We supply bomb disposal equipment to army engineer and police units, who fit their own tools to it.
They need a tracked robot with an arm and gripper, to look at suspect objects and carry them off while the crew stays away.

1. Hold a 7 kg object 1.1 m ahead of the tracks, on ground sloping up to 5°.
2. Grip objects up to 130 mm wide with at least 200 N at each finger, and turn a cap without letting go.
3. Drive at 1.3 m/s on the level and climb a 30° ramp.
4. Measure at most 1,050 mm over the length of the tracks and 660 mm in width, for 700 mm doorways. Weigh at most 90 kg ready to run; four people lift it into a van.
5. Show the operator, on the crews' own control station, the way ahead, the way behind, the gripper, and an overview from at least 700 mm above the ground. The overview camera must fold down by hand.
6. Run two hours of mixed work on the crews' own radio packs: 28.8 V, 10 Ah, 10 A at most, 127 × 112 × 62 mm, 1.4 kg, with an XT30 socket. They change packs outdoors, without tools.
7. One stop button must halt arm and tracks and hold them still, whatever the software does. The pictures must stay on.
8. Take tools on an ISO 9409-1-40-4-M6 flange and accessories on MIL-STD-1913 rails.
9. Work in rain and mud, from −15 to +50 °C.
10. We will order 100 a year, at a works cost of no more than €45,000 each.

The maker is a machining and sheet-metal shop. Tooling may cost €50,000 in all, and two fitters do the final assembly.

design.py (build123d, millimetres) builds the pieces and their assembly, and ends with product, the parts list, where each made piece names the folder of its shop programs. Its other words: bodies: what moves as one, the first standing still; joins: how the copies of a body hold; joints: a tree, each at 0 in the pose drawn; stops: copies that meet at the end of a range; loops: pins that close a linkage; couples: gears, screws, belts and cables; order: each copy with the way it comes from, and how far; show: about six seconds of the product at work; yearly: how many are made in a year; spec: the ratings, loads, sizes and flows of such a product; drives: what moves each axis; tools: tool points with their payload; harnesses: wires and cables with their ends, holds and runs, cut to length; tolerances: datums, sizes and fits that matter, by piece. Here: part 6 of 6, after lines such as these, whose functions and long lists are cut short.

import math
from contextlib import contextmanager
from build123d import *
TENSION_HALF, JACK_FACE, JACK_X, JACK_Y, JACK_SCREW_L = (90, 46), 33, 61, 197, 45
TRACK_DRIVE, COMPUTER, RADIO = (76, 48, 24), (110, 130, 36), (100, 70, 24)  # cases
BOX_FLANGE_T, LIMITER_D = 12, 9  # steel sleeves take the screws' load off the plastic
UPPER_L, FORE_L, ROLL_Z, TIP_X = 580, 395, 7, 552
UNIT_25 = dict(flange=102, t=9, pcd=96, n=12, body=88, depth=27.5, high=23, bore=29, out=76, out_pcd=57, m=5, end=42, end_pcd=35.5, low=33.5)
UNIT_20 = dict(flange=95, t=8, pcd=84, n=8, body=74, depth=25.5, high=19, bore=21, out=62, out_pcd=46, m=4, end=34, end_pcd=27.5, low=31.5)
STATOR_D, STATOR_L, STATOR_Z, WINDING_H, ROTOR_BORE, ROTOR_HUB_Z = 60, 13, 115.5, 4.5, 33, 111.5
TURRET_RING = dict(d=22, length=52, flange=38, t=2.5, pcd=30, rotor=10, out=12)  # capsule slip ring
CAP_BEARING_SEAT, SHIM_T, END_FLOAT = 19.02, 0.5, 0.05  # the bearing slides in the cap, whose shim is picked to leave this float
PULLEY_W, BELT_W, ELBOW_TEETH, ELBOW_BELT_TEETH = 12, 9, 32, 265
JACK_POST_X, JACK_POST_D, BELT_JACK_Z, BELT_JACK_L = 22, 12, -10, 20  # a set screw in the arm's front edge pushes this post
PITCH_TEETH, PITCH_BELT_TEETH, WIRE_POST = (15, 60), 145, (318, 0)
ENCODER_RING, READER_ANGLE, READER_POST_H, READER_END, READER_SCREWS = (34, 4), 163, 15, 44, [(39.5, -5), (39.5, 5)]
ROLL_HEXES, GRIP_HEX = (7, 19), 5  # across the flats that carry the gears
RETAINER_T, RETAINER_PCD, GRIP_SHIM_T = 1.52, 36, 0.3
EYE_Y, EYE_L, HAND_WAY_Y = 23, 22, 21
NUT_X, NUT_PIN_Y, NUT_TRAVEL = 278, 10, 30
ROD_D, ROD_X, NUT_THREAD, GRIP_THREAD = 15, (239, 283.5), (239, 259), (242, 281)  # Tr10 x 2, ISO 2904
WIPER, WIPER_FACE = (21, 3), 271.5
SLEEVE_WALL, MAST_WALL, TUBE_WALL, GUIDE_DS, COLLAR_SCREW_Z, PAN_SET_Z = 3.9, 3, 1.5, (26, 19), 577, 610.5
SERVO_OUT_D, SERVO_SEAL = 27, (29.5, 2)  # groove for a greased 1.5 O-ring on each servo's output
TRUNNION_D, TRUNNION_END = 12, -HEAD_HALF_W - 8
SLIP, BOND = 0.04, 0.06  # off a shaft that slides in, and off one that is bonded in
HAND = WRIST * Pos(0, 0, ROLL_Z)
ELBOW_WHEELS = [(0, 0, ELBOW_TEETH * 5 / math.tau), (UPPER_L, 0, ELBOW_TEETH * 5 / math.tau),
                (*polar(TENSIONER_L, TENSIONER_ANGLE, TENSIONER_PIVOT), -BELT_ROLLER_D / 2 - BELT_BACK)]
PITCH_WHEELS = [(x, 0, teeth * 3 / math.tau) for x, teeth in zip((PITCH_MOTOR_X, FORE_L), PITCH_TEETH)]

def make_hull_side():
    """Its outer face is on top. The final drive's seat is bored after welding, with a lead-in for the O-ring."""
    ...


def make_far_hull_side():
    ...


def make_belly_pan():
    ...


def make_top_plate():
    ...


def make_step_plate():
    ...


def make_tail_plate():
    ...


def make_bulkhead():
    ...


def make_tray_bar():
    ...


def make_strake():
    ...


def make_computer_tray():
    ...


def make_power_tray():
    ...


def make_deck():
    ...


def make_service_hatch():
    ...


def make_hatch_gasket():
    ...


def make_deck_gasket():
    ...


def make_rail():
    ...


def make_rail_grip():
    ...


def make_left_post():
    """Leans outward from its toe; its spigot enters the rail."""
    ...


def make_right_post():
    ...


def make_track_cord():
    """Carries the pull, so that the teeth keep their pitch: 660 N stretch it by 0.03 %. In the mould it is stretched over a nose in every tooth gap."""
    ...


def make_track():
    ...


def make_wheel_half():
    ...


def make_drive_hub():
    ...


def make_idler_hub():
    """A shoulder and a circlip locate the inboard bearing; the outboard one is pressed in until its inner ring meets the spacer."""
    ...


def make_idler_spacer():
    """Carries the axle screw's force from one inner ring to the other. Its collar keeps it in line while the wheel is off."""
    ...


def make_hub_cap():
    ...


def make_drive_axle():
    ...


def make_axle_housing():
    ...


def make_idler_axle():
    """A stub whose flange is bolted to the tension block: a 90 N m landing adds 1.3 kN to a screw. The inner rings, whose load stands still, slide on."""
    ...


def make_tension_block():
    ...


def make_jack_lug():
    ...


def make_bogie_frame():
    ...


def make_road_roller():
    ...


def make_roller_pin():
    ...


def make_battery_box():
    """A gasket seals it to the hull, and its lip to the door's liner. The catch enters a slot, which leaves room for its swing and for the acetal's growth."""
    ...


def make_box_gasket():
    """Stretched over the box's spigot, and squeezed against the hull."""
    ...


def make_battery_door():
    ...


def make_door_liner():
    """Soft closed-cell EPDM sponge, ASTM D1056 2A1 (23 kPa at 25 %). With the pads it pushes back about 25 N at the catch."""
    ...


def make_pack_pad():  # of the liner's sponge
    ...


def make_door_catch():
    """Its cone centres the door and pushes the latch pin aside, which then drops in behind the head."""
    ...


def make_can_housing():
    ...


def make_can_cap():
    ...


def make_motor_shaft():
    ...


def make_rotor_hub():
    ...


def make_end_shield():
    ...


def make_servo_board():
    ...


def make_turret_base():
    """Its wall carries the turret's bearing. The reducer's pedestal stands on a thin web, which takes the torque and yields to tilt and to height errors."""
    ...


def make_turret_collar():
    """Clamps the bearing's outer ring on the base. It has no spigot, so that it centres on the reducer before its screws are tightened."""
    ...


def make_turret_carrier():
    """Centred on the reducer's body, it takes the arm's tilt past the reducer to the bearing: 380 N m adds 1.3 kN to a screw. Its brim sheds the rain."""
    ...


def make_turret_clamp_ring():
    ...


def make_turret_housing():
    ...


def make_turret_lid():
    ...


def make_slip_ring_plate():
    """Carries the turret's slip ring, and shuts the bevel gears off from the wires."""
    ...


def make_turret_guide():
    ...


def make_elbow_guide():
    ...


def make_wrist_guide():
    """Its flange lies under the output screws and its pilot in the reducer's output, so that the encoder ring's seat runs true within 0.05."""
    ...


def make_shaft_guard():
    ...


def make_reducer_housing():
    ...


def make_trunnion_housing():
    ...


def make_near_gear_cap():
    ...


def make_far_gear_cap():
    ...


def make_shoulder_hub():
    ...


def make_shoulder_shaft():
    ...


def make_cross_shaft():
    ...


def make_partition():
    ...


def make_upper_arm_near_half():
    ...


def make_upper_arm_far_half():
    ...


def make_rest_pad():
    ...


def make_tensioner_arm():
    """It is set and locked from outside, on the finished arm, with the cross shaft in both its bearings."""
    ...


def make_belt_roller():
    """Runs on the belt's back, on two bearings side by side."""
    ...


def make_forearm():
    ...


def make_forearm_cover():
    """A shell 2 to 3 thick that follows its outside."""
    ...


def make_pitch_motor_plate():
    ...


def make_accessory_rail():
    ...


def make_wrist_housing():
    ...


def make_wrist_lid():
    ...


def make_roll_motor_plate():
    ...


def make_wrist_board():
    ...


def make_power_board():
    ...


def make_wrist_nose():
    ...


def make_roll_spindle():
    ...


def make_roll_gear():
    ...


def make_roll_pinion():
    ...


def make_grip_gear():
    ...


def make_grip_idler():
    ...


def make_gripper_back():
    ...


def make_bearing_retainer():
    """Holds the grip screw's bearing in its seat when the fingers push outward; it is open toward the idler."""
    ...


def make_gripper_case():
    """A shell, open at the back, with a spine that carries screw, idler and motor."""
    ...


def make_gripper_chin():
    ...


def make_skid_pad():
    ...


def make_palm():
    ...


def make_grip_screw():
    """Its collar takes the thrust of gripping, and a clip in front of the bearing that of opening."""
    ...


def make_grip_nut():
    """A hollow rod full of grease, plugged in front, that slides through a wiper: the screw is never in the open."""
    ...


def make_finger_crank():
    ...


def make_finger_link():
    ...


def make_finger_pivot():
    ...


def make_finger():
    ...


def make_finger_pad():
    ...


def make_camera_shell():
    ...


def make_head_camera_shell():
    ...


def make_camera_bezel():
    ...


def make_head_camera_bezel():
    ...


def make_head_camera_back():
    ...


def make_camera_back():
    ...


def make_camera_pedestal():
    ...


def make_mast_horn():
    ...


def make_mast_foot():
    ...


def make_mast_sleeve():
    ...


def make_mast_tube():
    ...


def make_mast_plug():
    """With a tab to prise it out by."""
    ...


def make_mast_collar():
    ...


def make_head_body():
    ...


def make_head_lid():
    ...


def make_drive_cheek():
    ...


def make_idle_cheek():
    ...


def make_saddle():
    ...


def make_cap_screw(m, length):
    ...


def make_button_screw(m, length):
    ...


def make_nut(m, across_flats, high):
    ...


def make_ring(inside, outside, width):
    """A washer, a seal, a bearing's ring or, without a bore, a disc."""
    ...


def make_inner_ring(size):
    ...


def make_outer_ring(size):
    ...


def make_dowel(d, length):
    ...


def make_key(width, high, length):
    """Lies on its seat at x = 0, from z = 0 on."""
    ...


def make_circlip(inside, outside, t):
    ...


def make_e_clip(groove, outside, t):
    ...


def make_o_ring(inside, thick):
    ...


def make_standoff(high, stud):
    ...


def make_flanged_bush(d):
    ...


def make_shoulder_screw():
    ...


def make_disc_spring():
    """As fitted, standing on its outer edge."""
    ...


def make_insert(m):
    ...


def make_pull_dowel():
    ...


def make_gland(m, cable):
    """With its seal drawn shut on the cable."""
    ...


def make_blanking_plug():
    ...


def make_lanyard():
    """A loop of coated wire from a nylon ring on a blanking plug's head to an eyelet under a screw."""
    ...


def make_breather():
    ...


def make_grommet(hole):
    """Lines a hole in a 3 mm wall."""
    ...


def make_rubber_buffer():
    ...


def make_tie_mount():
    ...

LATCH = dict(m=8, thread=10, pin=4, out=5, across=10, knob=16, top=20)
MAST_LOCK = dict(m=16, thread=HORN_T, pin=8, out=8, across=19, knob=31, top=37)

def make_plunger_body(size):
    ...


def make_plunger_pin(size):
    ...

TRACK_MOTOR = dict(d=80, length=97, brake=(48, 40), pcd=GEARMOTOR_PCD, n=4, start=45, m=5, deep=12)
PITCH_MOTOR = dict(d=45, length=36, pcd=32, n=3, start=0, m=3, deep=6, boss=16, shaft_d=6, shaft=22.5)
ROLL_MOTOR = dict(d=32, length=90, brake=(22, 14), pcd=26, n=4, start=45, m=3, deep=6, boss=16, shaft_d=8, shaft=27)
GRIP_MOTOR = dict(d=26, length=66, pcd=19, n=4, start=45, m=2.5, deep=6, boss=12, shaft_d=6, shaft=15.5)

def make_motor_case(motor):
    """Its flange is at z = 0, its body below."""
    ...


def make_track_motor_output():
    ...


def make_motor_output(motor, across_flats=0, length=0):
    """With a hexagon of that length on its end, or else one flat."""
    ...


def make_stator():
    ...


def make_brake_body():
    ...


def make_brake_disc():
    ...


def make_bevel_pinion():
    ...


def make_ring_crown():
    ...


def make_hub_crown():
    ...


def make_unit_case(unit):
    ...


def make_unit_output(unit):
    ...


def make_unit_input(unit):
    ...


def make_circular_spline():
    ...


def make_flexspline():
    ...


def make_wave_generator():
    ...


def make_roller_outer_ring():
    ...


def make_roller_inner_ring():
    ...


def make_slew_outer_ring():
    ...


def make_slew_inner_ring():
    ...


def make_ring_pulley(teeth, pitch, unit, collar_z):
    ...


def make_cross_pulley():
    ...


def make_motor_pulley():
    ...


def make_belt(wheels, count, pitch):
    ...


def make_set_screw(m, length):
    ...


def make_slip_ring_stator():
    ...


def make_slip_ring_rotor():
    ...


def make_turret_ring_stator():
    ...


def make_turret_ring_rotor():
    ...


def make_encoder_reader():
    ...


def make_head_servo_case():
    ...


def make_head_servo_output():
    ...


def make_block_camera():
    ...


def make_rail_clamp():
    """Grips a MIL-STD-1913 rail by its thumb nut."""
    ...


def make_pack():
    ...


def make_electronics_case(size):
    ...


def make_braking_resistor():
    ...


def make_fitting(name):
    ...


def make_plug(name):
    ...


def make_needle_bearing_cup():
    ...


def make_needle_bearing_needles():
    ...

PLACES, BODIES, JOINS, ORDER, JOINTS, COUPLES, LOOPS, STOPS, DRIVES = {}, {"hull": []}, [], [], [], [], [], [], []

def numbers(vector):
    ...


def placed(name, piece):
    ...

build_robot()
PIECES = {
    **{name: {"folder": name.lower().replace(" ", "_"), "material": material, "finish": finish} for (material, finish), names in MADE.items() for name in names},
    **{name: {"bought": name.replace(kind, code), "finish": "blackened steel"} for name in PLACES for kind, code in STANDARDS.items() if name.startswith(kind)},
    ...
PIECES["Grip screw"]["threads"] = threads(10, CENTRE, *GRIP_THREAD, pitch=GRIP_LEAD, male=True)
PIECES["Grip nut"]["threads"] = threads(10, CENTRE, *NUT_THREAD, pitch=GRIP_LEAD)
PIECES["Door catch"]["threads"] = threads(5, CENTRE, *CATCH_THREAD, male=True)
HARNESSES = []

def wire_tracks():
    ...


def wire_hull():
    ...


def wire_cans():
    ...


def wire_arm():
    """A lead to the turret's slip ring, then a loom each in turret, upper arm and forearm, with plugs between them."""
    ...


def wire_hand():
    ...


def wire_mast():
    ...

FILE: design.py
for lay in (wire_tracks, wire_hull, wire_cans, wire_arm, wire_hand, wire_mast):
    lay()

if __name__ == "__main__":
    assembly = Compound(children=[
        *placed("Belly pan", make_belly_pan()),  # Belly pan
        *placed("Tray bar", make_tray_bar()),  # Tray bar
        *placed("Hull side", make_hull_side()),  # Hull side
        *placed("Far hull side", make_far_hull_side()),  # Far hull side
        *placed("Bulkhead", make_bulkhead()),  # Bulkhead
        *placed("Tail plate", make_tail_plate()),  # Tail plate
        *placed("Step plate", make_step_plate()),  # Step plate
        *placed("Top plate", make_top_plate()),  # Top plate
        *placed("Strake", make_strake()),  # Strake
        *placed("Pack gland M12", make_gland(12, 5.8)),  # Pack gland M12
        *placed("O-ring 17x1.5", make_o_ring(17, 1.5)),  # O-ring 17x1.5
        *placed("Drive camera", make_fitting("Drive camera")),  # Drive camera
        *placed("Panel nut M16", make_nut(16, 19, 4)),  # Panel nut M16
        *placed("Gland M8", make_gland(8, 4)),  # Gland M8
        *placed("Panel nut M8", make_nut(8, 11, 4)),  # Panel nut M8
        *placed("Aerial", make_fitting("Aerial")),  # Aerial
        *placed("Stop button", make_fitting("Stop button")),  # Stop button
        *placed("Main switch", make_fitting("Main switch")),  # Main switch
        *placed("Arm socket", make_fitting("Arm socket")),  # Arm socket
        *placed("Tie mount", make_tie_mount()),  # Tie mount
        *placed("Computer tray", make_computer_tray()),  # Computer tray
        *placed("Computer", make_electronics_case(COMPUTER)),  # Computer
        *placed("Button screw M3x6", make_button_screw(3, 6)),  # Button screw M3x6
        *placed("Radio", make_electronics_case(RADIO)),  # Radio
        *placed("Power tray", make_power_tray()),  # Power tray
        *placed("Braking resistor", make_braking_resistor()),  # Braking resistor
        *placed("Track driver", make_electronics_case(TRACK_DRIVE)),  # Track driver
        *placed("Standoff M3x8", make_standoff(8, 6)),  # Standoff M3x8
        *placed("Power board", make_power_board()),  # Power board
        *placed("Cap screw M4x10", make_cap_screw(4, 10)),  # Cap screw M4x10
        *placed("Axle housing", make_axle_housing()),  # Axle housing
        *placed("O-ring 78x2.5", make_o_ring(78, 2.5)),  # O-ring 78x2.5
        *placed("Bearing 6005 outer ring", make_outer_ring("6005")),  # Bearing 6005 outer ring
        *placed("Bearing 6005 inner ring", make_inner_ring("6005")),  # Bearing 6005 inner ring
        *placed("Axle seal", make_ring(30, 47, 7)),  # Axle seal
        *placed("Drive axle", make_drive_axle()),  # Drive axle
        *placed("Shaft circlip 25", make_circlip(23.9, 30, 1.2)),  # Shaft circlip 25
        *placed("Key 6x6x20", make_key(6, 6, 20)),  # Key 6x6x20
        *placed("Key 8x7x40", make_key(8, 7, 40)),  # Key 8x7x40
        *placed("Track gearmotor", make_motor_case(TRACK_MOTOR)),  # Track gearmotor
        *placed("Track gearmotor output", make_track_motor_output()),  # Track gearmotor output
        *placed("Cap screw M5x25", make_cap_screw(5, 25)),  # Cap screw M5x25
        *placed("Cap screw M5x16", make_cap_screw(5, 16)),  # Cap screw M5x16
        *placed("Drive hub", make_drive_hub()),  # Drive hub
        *placed("Wheel half", make_wheel_half()),  # Wheel half
        *placed("Button screw M5x12", make_button_screw(5, 12)),  # Button screw M5x12
        *placed("Hub cap", make_hub_cap()),  # Hub cap
        *placed("Button screw M5x16", make_button_screw(5, 16)),  # Button screw M5x16
        *placed("Washer M8x30", make_ring(8.4, 30, 1.5)),  # Washer M8x30
        *placed("Button screw M8x16", make_button_screw(8, 16)),  # Button screw M8x16
        *placed("Tension block", make_tension_block()),  # Tension block
        *placed("Idler axle", make_idler_axle()),  # Idler axle
        *placed("Button screw M5x10", make_button_screw(5, 10)),  # Button screw M5x10
        *placed("Washer M6", make_ring(6.4, 12, 1.6)),  # Washer M6
        *placed("Cap screw M6x18", make_cap_screw(6, 18)),  # Cap screw M6x18
        *placed("Jack lug", make_jack_lug()),  # Jack lug
        *placed("Cap screw M6x16", make_cap_screw(6, 16)),  # Cap screw M6x16
        *placed("Cap screw M8x45", make_cap_screw(8, JACK_SCREW_L)),  # Cap screw M8x45
        *placed("Idler hub", make_idler_hub()),  # Idler hub
        *placed("Bore circlip 47", make_circlip(40.7, 49.5, 1.75)),  # Bore circlip 47
        *placed("Idler spacer", make_idler_spacer()),  # Idler spacer
        *placed("Battery box", make_battery_box()),  # Battery box
        *placed("Compression limiter", make_ring(6.8, LIMITER_D + 0.05, BOX_FLANGE_T)),  # Compression limiter
        *placed("Box gasket", make_box_gasket()),  # Box gasket
        *placed("Insert M5", make_insert(5)),  # Insert M5
        *placed("Bogie frame", make_bogie_frame()),  # Bogie frame
        *placed("Road roller", make_road_roller()),  # Road roller
        *placed("Bearing 6001 outer ring", make_outer_ring("6001")),  # Bearing 6001 outer ring
        *placed("Bearing 6001 inner ring", make_inner_ring("6001")),  # Bearing 6001 inner ring
        *placed("Roller pin", make_roller_pin()),  # Roller pin
        *placed("Washer M6x25", make_ring(6.4, 25, 1.5)),  # Washer M6x25
        *placed("Button screw M6x12", make_button_screw(6, 12)),  # Button screw M6x12
        *placed("Cap screw M6x20", make_cap_screw(6, 20)),  # Cap screw M6x20
        *placed("Battery pack", make_pack()),  # Battery pack
        *placed("Battery door", make_battery_door()),  # Battery door
        *placed("Door liner", make_door_liner()),  # Door liner
        *placed("Pack pad", make_pack_pad()),  # Pack pad
        *placed("Door catch", make_door_catch()),  # Door catch
        *placed("Dowel 4x30", make_dowel(4, 30)),  # Dowel 4x30
        *placed("Door latch body", make_plunger_body(LATCH)),  # Door latch body
        *placed("Door latch pin", make_plunger_pin(LATCH)),  # Door latch pin
        *placed("Track cord", make_track_cord()),  # Track cord
        *placed("Track", make_track()),  # Track
        *placed("Mast horn", make_mast_horn()),  # Mast horn
        *placed("Mast foot", make_mast_foot()),  # Mast foot
        *placed("Inner friction washer", make_ring(10.2, 15.5, 0.5)),  # Inner friction washer
        *placed("Dowel 5x28", make_dowel(5, 28)),  # Dowel 5x28
        *placed("Outer friction washer", make_ring(10.2, 20, 1)),  # Outer friction washer
        *placed("Washer M10", make_ring(10.5, 20, 2)),  # Washer M10
        *placed("Disc spring", make_disc_spring()),  # Disc spring
        *placed("Shoulder screw", make_shoulder_screw()),  # Shoulder screw
        *placed("Mast lock body", make_plunger_body(MAST_LOCK)),  # Mast lock body
        *placed("Mast lock pin", make_plunger_pin(MAST_LOCK)),  # Mast lock pin
        *placed("Mast sleeve", make_mast_sleeve()),  # Mast sleeve
        *placed("Cap screw M5x30", make_cap_screw(5, 30)),  # Cap screw M5x30
        *placed("Mast plug", make_mast_plug()),  # Mast plug
        *placed("Mast tube", make_mast_tube()),  # Mast tube
        *placed("Head body", make_head_body()),  # Head body
        *placed("O-ring 27x1.5", make_o_ring(SERVO_OUT_D, 1.5)),  # O-ring 27x1.5
        *placed("Head servo case", make_head_servo_case()),  # Head servo case
        *placed("Head servo output", make_head_servo_output()),  # Head servo output
        *placed("Cap screw M2.5x8", make_cap_screw(2.5, 8)),  # Cap screw M2.5x8
        *placed("Mast collar", make_mast_collar()),  # Mast collar
        *placed("Cap screw M3x12", make_cap_screw(3, 12)),  # Cap screw M3x12
        *placed("Slip ring stator", make_slip_ring_stator()),  # Slip ring stator
        *placed("Slip ring rotor", make_slip_ring_rotor()),  # Slip ring rotor
        *placed("Drive sleeve", make_ring(7.8, 12.2, 7)),  # Drive sleeve
        *placed("Set screw M3x5", make_set_screw(3, 5)),  # Set screw M3x5
        *placed("Head lid", make_head_lid()),  # Head lid
        *placed("Cap screw M3x8", make_cap_screw(3, 8)),  # Cap screw M3x8
        *placed("Drive cheek", make_drive_cheek()),  # Drive cheek
        *placed("Button screw M3x10", make_button_screw(3, 10)),  # Button screw M3x10
        *placed("Head camera shell", make_head_camera_shell()),  # Head camera shell
        *placed("Block camera", make_block_camera()),  # Block camera
        *placed("Grommet 10", make_grommet(10)),  # Grommet 10
        *placed("Saddle", make_saddle()),  # Saddle
        *placed("Idle cheek", make_idle_cheek()),  # Idle cheek
        *placed("Trunnion bush", make_flanged_bush(TRUNNION_D)),  # Trunnion bush
        *placed("Flanged bush", make_flanged_bush(10)),  # Flanged bush
        *placed("Button screw M4x12", make_button_screw(4, 12)),  # Button screw M4x12
        *placed("Head camera bezel", make_head_camera_bezel()),  # Head camera bezel
        *placed("Camera window", make_ring(0, 53.8, 3)),  # Camera window
        *placed("Head camera back", make_head_camera_back()),  # Head camera back
        *placed("Cap screw M3x10", make_cap_screw(3, 10)),  # Cap screw M3x10
        *placed("Deck", make_deck()),  # Deck
        *placed("Deck gasket", make_deck_gasket()),  # Deck gasket
        *placed("Button screw M4x6", make_button_screw(4, 6)),  # Button screw M4x6
        *placed("Hatch gasket", make_hatch_gasket()),  # Hatch gasket
        *placed("Service hatch", make_service_hatch()),  # Service hatch
        *placed("Button screw M4x10", make_button_screw(4, 10)),  # Button screw M4x10
        *placed("Breather", make_breather()),  # Breather
        *placed("Rail", make_rail()),  # Rail
        *placed("Left post", make_left_post()),  # Left post
        *placed("Right post", make_right_post()),  # Right post
        *placed("Rail grip", make_rail_grip()),  # Rail grip
        *placed("Turret housing", make_turret_housing()),  # Turret housing
        *placed("Reducer 25 case", make_unit_case(UNIT_25)),  # Reducer 25 case
        *placed("Reducer 25 output", make_unit_output(UNIT_25)),  # Reducer 25 output
        *placed("Reducer 25 input", make_unit_input(UNIT_25)),  # Reducer 25 input
        *placed("Ring crown gear", make_ring_crown()),  # Ring crown gear
        *placed("Cap screw M3x16", make_cap_screw(3, 16)),  # Cap screw M3x16
        *placed("Turret base", make_turret_base()),  # Turret base
        *placed("Turret carrier", make_turret_carrier()),  # Turret carrier
        *placed("Turret collar", make_turret_collar()),  # Turret collar
        *placed("Turret bearing outer ring", make_slew_outer_ring()),  # Turret bearing outer ring
        *placed("Turret bearing inner ring", make_slew_inner_ring()),  # Turret bearing inner ring
        *placed("Turret clamp ring", make_turret_clamp_ring()),  # Turret clamp ring
        *placed("Cap screw M3x35", make_cap_screw(3, 35)),  # Cap screw M3x35
        *placed("Cap screw M4x30", make_cap_screw(4, 30)),  # Cap screw M4x30
        *placed("Turret guide", make_turret_guide()),  # Turret guide
        *placed("Drive bush", make_ring(TURRET_RING["rotor"] - 0.2, GUIDE_DS[0] - 2 * TUBE_WALL - BOND, 8)),  # Drive bush
        *placed("Slip ring plate", make_slip_ring_plate()),  # Slip ring plate
        *placed("Turret ring stator", make_turret_ring_stator()),  # Turret ring stator
        *placed("Turret ring rotor", make_turret_ring_rotor()),  # Turret ring rotor
        *placed("Button screw M3x8", make_button_screw(3, 8)),  # Button screw M3x8
        *placed("Gland M12", make_gland(12, 6.8)),  # Gland M12
        *placed("Dowel 6x16", make_dowel(6, 16)),  # Dowel 6x16
        *placed("Can housing", make_can_housing()),  # Can housing
        *placed("Motor stator", make_stator()),  # Motor stator
        *placed("Motor shaft", make_motor_shaft()),  # Motor shaft
        *placed("Rotor hub", make_rotor_hub()),  # Rotor hub
        *placed("Motor rotor", make_ring(ROTOR_BORE, 41.8, STATOR_L + 1)),  # Motor rotor
        *placed("Encoder magnet", make_ring(0, 6, 2.5)),  # Encoder magnet
        *placed("Bearing 698 outer ring", make_outer_ring("698")),  # Bearing 698 outer ring
        *placed("Bearing 698 inner ring", make_inner_ring("698")),  # Bearing 698 inner ring
        *placed("Bore circlip 19", make_circlip(15.6, 20, 1)),  # Bore circlip 19
        *placed("Bevel pinion", make_bevel_pinion()),  # Bevel pinion
        *placed("Dowel 2x12", make_dowel(2, 12)),  # Dowel 2x12
        *placed("End shield", make_end_shield()),  # End shield
        *placed("Grommet 6.5", make_grommet(6.5)),  # Grommet 6.5
        *placed("Brake body", make_brake_body()),  # Brake body
        *placed("Brake disc", make_brake_disc()),  # Brake disc
        *placed("Cap screw M3x20", make_cap_screw(3, 20)),  # Cap screw M3x20
        *placed("Standoff M3x20", make_standoff(20, 8)),  # Standoff M3x20
        *placed("Servo board", make_servo_board()),  # Servo board
        *placed("O-ring 77x1.5", make_o_ring(77, 1.5)),  # O-ring 77x1.5
        *placed("Cap screw M4x16", make_cap_screw(4, 16)),  # Cap screw M4x16
        *placed("Reducer housing", make_reducer_housing()),  # Reducer housing
        *placed("Crossed roller outer ring", make_roller_outer_ring()),  # Crossed roller outer ring
        *placed("Crossed roller inner ring", make_roller_inner_ring()),  # Crossed roller inner ring
        *placed("Shoulder hub", make_shoulder_hub()),  # Shoulder hub
        *placed("Bearing 6801 outer ring", make_outer_ring("6801")),  # Bearing 6801 outer ring
        *placed("Bearing 6801 inner ring", make_inner_ring("6801")),  # Bearing 6801 inner ring
        *placed("Flexspline", make_flexspline()),  # Flexspline
        *placed("Cap screw M8x16", make_cap_screw(8, 16)),  # Cap screw M8x16
        *placed("Circular spline", make_circular_spline()),  # Circular spline
        *placed("Cap screw M5x20", make_cap_screw(5, 20)),  # Cap screw M5x20
        *placed("Cap screw M8x30", make_cap_screw(8, 30)),  # Cap screw M8x30
        *placed("Shoulder shaft", make_shoulder_shaft()),  # Shoulder shaft
        *placed("Key 5x5x16", make_key(5, 5, 16)),  # Key 5x5x16
        *placed("Wave generator", make_wave_generator()),  # Wave generator
        *placed("Shaft circlip 14", make_circlip(13.4, 17.6, 1)),  # Shaft circlip 14
        *placed("Hub crown gear", make_hub_crown()),  # Hub crown gear
        *placed("Dowel 3x20", make_dowel(3, 20)),  # Dowel 3x20
        *placed("Bearing 6800 outer ring", make_outer_ring("6800")),  # Bearing 6800 outer ring
        *placed("Bearing 6800 inner ring", make_inner_ring("6800")),  # Bearing 6800 inner ring
        *placed("Bearing shim", make_ring(15, 18.9, SHIM_T)),  # Bearing shim
        *placed("Near gear cap", make_near_gear_cap()),  # Near gear cap
        *placed("Cap screw M4x20", make_cap_screw(4, 20)),  # Cap screw M4x20
        *placed("Cap screw M4x12", make_cap_screw(4, 12)),  # Cap screw M4x12
        *placed("Turret lid", make_turret_lid()),  # Turret lid
        *placed("Upper arm near half", make_upper_arm_near_half()),  # Upper arm near half
        *placed("Cap screw M3x14", make_cap_screw(3, 14)),  # Cap screw M3x14
        *placed("Elbow pulley", make_ring_pulley(ELBOW_TEETH, 5, UNIT_25, PULLEY_W)),  # Elbow pulley
        *placed("Washer M5", make_ring(5.3, 10, 1)),  # Washer M5
        *placed("Cross shaft", make_cross_shaft()),  # Cross shaft
        *placed("Cross shaft pulley", make_cross_pulley()),  # Cross shaft pulley
        *placed("Elbow belt", make_belt(ELBOW_WHEELS, ELBOW_BELT_TEETH, 5)),  # Elbow belt
        *placed("Tensioner arm", make_tensioner_arm()),  # Tensioner arm
        *placed("Belt roller", make_belt_roller()),  # Belt roller
        *placed("Set screw M5x20", make_set_screw(5, BELT_JACK_L)),  # Set screw M5x20
        *placed("Rest pad", make_rest_pad()),  # Rest pad
        *placed("Upper arm far half", make_upper_arm_far_half()),  # Upper arm far half
        *placed("Bearing 6812 outer ring", make_outer_ring("6812")),  # Bearing 6812 outer ring
        *placed("Bearing 6812 inner ring", make_inner_ring("6812")),  # Bearing 6812 inner ring
        *placed("Trunnion housing", make_trunnion_housing()),  # Trunnion housing
        *placed("Partition", make_partition()),  # Partition

        *placed("Shaft guard", make_shaft_guard()),  # Shaft guard
        *placed("Far gear cap", make_far_gear_cap()),  # Far gear cap
        *placed("Forearm", make_forearm()),  # Forearm
        *placed("Elbow guide", make_elbow_guide()),  # Elbow guide
        *placed("Grommet 23", make_grommet(23)),  # Grommet 23
        *placed("Reducer 20 case", make_unit_case(UNIT_20)),  # Reducer 20 case
        *placed("Reducer 20 output", make_unit_output(UNIT_20)),  # Reducer 20 output
        *placed("Reducer 20 input", make_unit_input(UNIT_20)),  # Reducer 20 input
        *placed("Wrist pulley", make_ring_pulley(PITCH_TEETH[1], 3, UNIT_20, -3)),  # Wrist pulley
        *placed("Pitch motor plate", make_pitch_motor_plate()),  # Pitch motor plate
        *placed("Pitch motor", make_motor_case(PITCH_MOTOR)),  # Pitch motor
        *placed("Pitch motor shaft", make_motor_output(PITCH_MOTOR)),  # Pitch motor shaft
        *placed("Motor pulley", make_motor_pulley()),  # Motor pulley
        *placed("Wrist belt", make_belt(PITCH_WHEELS, PITCH_BELT_TEETH, 3)),  # Wrist belt
        *placed("Accessory rail", make_accessory_rail()),  # Accessory rail
        *placed("Blanking plug", make_blanking_plug()),  # Blanking plug
        *placed("Lanyard", make_lanyard()),  # Lanyard
        *placed("Camera socket", make_fitting("Camera socket")),  # Camera socket
        *placed("Rubber buffer", make_rubber_buffer()),  # Rubber buffer
        *placed("Wrist housing", make_wrist_housing()),  # Wrist housing
        *placed("Wrist guide", make_wrist_guide()),  # Wrist guide
        *placed("Encoder ring", make_ring(GUIDE_DS[1] + BOND, *ENCODER_RING)),  # Encoder ring
        *placed("Grommet 16", make_grommet(16)),  # Grommet 16
        *placed("Standoff M3x15", make_standoff(READER_POST_H, 4)),  # Standoff M3x15
        *placed("Encoder reader", make_encoder_reader()),  # Encoder reader
        *placed("Wrist board", make_wrist_board()),  # Wrist board
        *placed("Wrist nose", make_wrist_nose()),  # Wrist nose
        *placed("Bearing 6805 outer ring", make_outer_ring("6805")),  # Bearing 6805 outer ring
        *placed("Bearing 6805 inner ring", make_inner_ring("6805")),  # Bearing 6805 inner ring
        *placed("Roll seal", make_ring(28, 37, 4)),  # Roll seal
        *placed("Roll spindle", make_roll_spindle()),  # Roll spindle
        *placed("Cap screw M5x12", make_cap_screw(5, 12)),  # Cap screw M5x12
        *placed("Roll gear", make_roll_gear()),  # Roll gear
        *placed("Shaft circlip 18", make_circlip(17, 23, 1.2)),  # Shaft circlip 18
        *placed("Roll motor plate", make_roll_motor_plate()),  # Roll motor plate
        *placed("Needle bearing cup", make_needle_bearing_cup()),  # Needle bearing cup
        *placed("Needle bearing needles", make_needle_bearing_needles()),  # Needle bearing needles
        *placed("Roll gearmotor", make_motor_case(ROLL_MOTOR)),  # Roll gearmotor
        *placed("Roll gearmotor shaft", make_motor_output(ROLL_MOTOR, ROLL_HEXES[0], 10)),  # Roll gearmotor shaft
        *placed("Roll pinion", make_roll_pinion()),  # Roll pinion
        *placed("Pull dowel", make_pull_dowel()),  # Pull dowel
        *placed("Gripper back", make_gripper_back()),  # Gripper back
        *placed("Gripper case", make_gripper_case()),  # Gripper case
        *placed("Grip gearmotor", make_motor_case(GRIP_MOTOR)),  # Grip gearmotor
        *placed("Grip gearmotor shaft", make_motor_output(GRIP_MOTOR, GRIP_HEX, 7.5)),  # Grip gearmotor shaft
        *placed("Bearing 3000 outer ring", make_outer_ring("3000")),  # Bearing 3000 outer ring
        *placed("Bearing 3000 inner ring", make_inner_ring("3000")),  # Bearing 3000 inner ring
        *placed("Grip screw", make_grip_screw()),  # Grip screw
        *placed("Grip shim", make_ring(10.1, 14, GRIP_SHIM_T)),  # Grip shim
        *placed("E-clip 8", make_e_clip(8, 16, 1)),  # E-clip 8
        *placed("Bearing retainer", make_bearing_retainer()),  # Bearing retainer
        *placed("Grip gear", make_grip_gear()),  # Grip gear
        *placed("Dowel 6x20", make_dowel(6, 20)),  # Dowel 6x20
        *placed("Grip idler", make_grip_idler()),  # Grip idler
        *placed("Rod wiper", make_ring(ROD_D - 0.1, *WIPER)),  # Rod wiper
        *placed("Grip nut", make_grip_nut()),  # Grip nut
        *placed("Core plug", make_ring(0, 11 - BOND, 2)),  # Core plug
        *placed("Dowel 6x60", make_dowel(6, 60)),  # Dowel 6x60
        *placed("Palm", make_palm()),  # Palm
        *placed("Finger pivot", make_finger_pivot()),  # Finger pivot
        *placed("Finger", make_finger()),  # Finger
        *placed("Finger pad", make_finger_pad()),  # Finger pad
        *placed("Finger crank", make_finger_crank()),  # Finger crank
        *placed("Finger link", make_finger_link()),  # Finger link
        *placed("Gripper chin", make_gripper_chin()),  # Gripper chin
        *placed("Gripper camera", make_dowel(14 - BOND, EYE_L)),  # Gripper camera
        *placed("Gripper lamp", make_dowel(14 - BOND, EYE_L)),  # Gripper lamp
        *placed("Skid pad", make_skid_pad()),  # Skid pad
        *placed("Can cap", make_can_cap()),  # Can cap
        *placed("Wrist lid", make_wrist_lid()),  # Wrist lid
        *placed("Forearm cover", make_forearm_cover()),  # Forearm cover
        *placed("Arm plug", make_plug("Arm plug")),  # Arm plug
        *placed("Camera plug", make_plug("Camera plug")),  # Camera plug
        *placed("Camera shell", make_camera_shell()),  # Camera shell
        *placed("Insert M3", make_insert(3)),  # Insert M3
        *placed("Camera pedestal", make_camera_pedestal()),  # Camera pedestal
        *placed("Conduit gland M12", make_gland(12, 6.2)),  # Conduit gland M12
        *placed("Rail clamp", make_rail_clamp()),  # Rail clamp
        *placed("Camera bezel", make_camera_bezel()),  # Camera bezel
        *placed("Camera back", make_camera_back()),  # Camera back
    ])

product = {
    "name": "Tracked bomb disposal robot",
    "yearly": 100,
    "pieces": PIECES,
    "bodies": BODIES,
    # Every screw and gland goes in with thread-locking sealant, which also shuts the through holes, and the faces of
    # the arm's, head's and cameras' covers and of the turret's collar get a bead of flange sealant; neither is drawn or listed as a join
    "joins": JOINS,
    # Each pair is screwed together while its dowel holes are drilled and reamed through both; it is then numbered, and stays a pair.
    "tolerances": {"together": [["Shoulder hub", "Upper arm near half"], ["Roll motor plate", "Wrist housing"]]},
    "joints": JOINTS,
    "stops": STOPS,
    "loops": LOOPS,
    "couples": COUPLES,
    # Pitch: 0.13 x 640 x 0.67 = 56. Roll: 7 x 40 / 18 = 15. Grip: 2.7 N m on the greased screw would give 2800 N, which the
    # driver limits to 1500 N on the nut, or 230 N at each finger.
    "drives": DRIVES,
    # With 7 kg stretched ahead it stands on slopes up to 7 degrees; on steeper ones the computer shortens the reach, by 70 mm at 10 degrees.
    "tools": [{"on": "Palm-1", "at": numbers((HAND * Pos(TIP_X - 60, 0, 0)).position), "payload_kg": 7}],
    # Rails. VBAT, 28.8 V: four packs, 10 A each, fused at 15 A. The computer reads each pack's volts and amps over I2C 100 times a second, reports them,
    # and holds the drives back so that no pack gives more than its 10 A: 40 A with four like packs, less while one is fuller than the rest.
    # DRIVE: VBAT behind a precharged 80 A DC relay. It feeds each track driver through 20 A, and ARM through a transistor switch. Above 35.8 V a chopper
    # turns braking current into a resistor on each hull side: together they take 1165 W, and a stop from full speed at rated torque gives 660 W.
    # ARM feeds turret, shoulder, elbow and forearm through 7.5 A each, and each board its brake's thin lead through 0.5 A.
    # +12V_MAIN, 5 A: from VBAT through 4 A and the main switch, for computer and radio. Resettable fuses lead it on to +12V (1.5 A: cameras
    # and lamp), to +12V_HEAD (1.5 A: head servos) and to the stop button's two contacts (0.5 A each). One holds the relay. The other gives +12V_RUN,
    # which holds the arm's and the head's switches on, frees the track drivers' torque and brakes, feeds the servo boards' gate drivers, holds a second
    # switch on in the return of each of the arm's five brakes, and tells the computer; so a stop holds while tracks or arm generate, whatever the software does.
    # Track motors with Hall sensors, encoders and brakes: two bought drivers, by the phase and feedback leads.
    # Turret, shoulder, elbow and pitch motors with their brakes: a servo board each, behind the turret's slip ring. A can's board reads its
    # rotor's angle and counts its turns on a lithium cell while the power is off; the pitch board reads an absolute ring on the joint itself.
    # Roll and grip motors with encoders, the roll brake and the lamp: the wrist board, the gripper by the roll slip ring. Head: mast lead and pan slip ring.
    # All drivers share one CAN line with the computer, which takes the five cameras' video by the power board.
    "harnesses": HARNESSES,
    "order": ORDER,
    "show": [
        {"move": {"left track": 360, "right track": 360, "head pan": 40, "grip": NUT_TRAVEL}, "seconds": 1.5},
        {"move": {"shoulder": 62, "elbow": -12, "wrist pitch": 5, "wrist roll": 90, "head pan": 0, "head tilt": -15}, "seconds": 2},
        {"move": {"grip": 10}, "seconds": 0.7},
        {"move": {"shoulder": 10, "elbow": 0, "wrist pitch": 20, "turret": 80, "wrist roll": 180, "head pan": 50, "head tilt": 10}, "seconds": 2},
        {"move": {"shoulder": 0, "wrist pitch": 0, "turret": 0, "wrist roll": 0, "grip": 0, "head pan": 0, "head tilt": 0}, "seconds": 1.5},
    ],
    "spec": {"grams": 74000, "volts": 28.8},
}
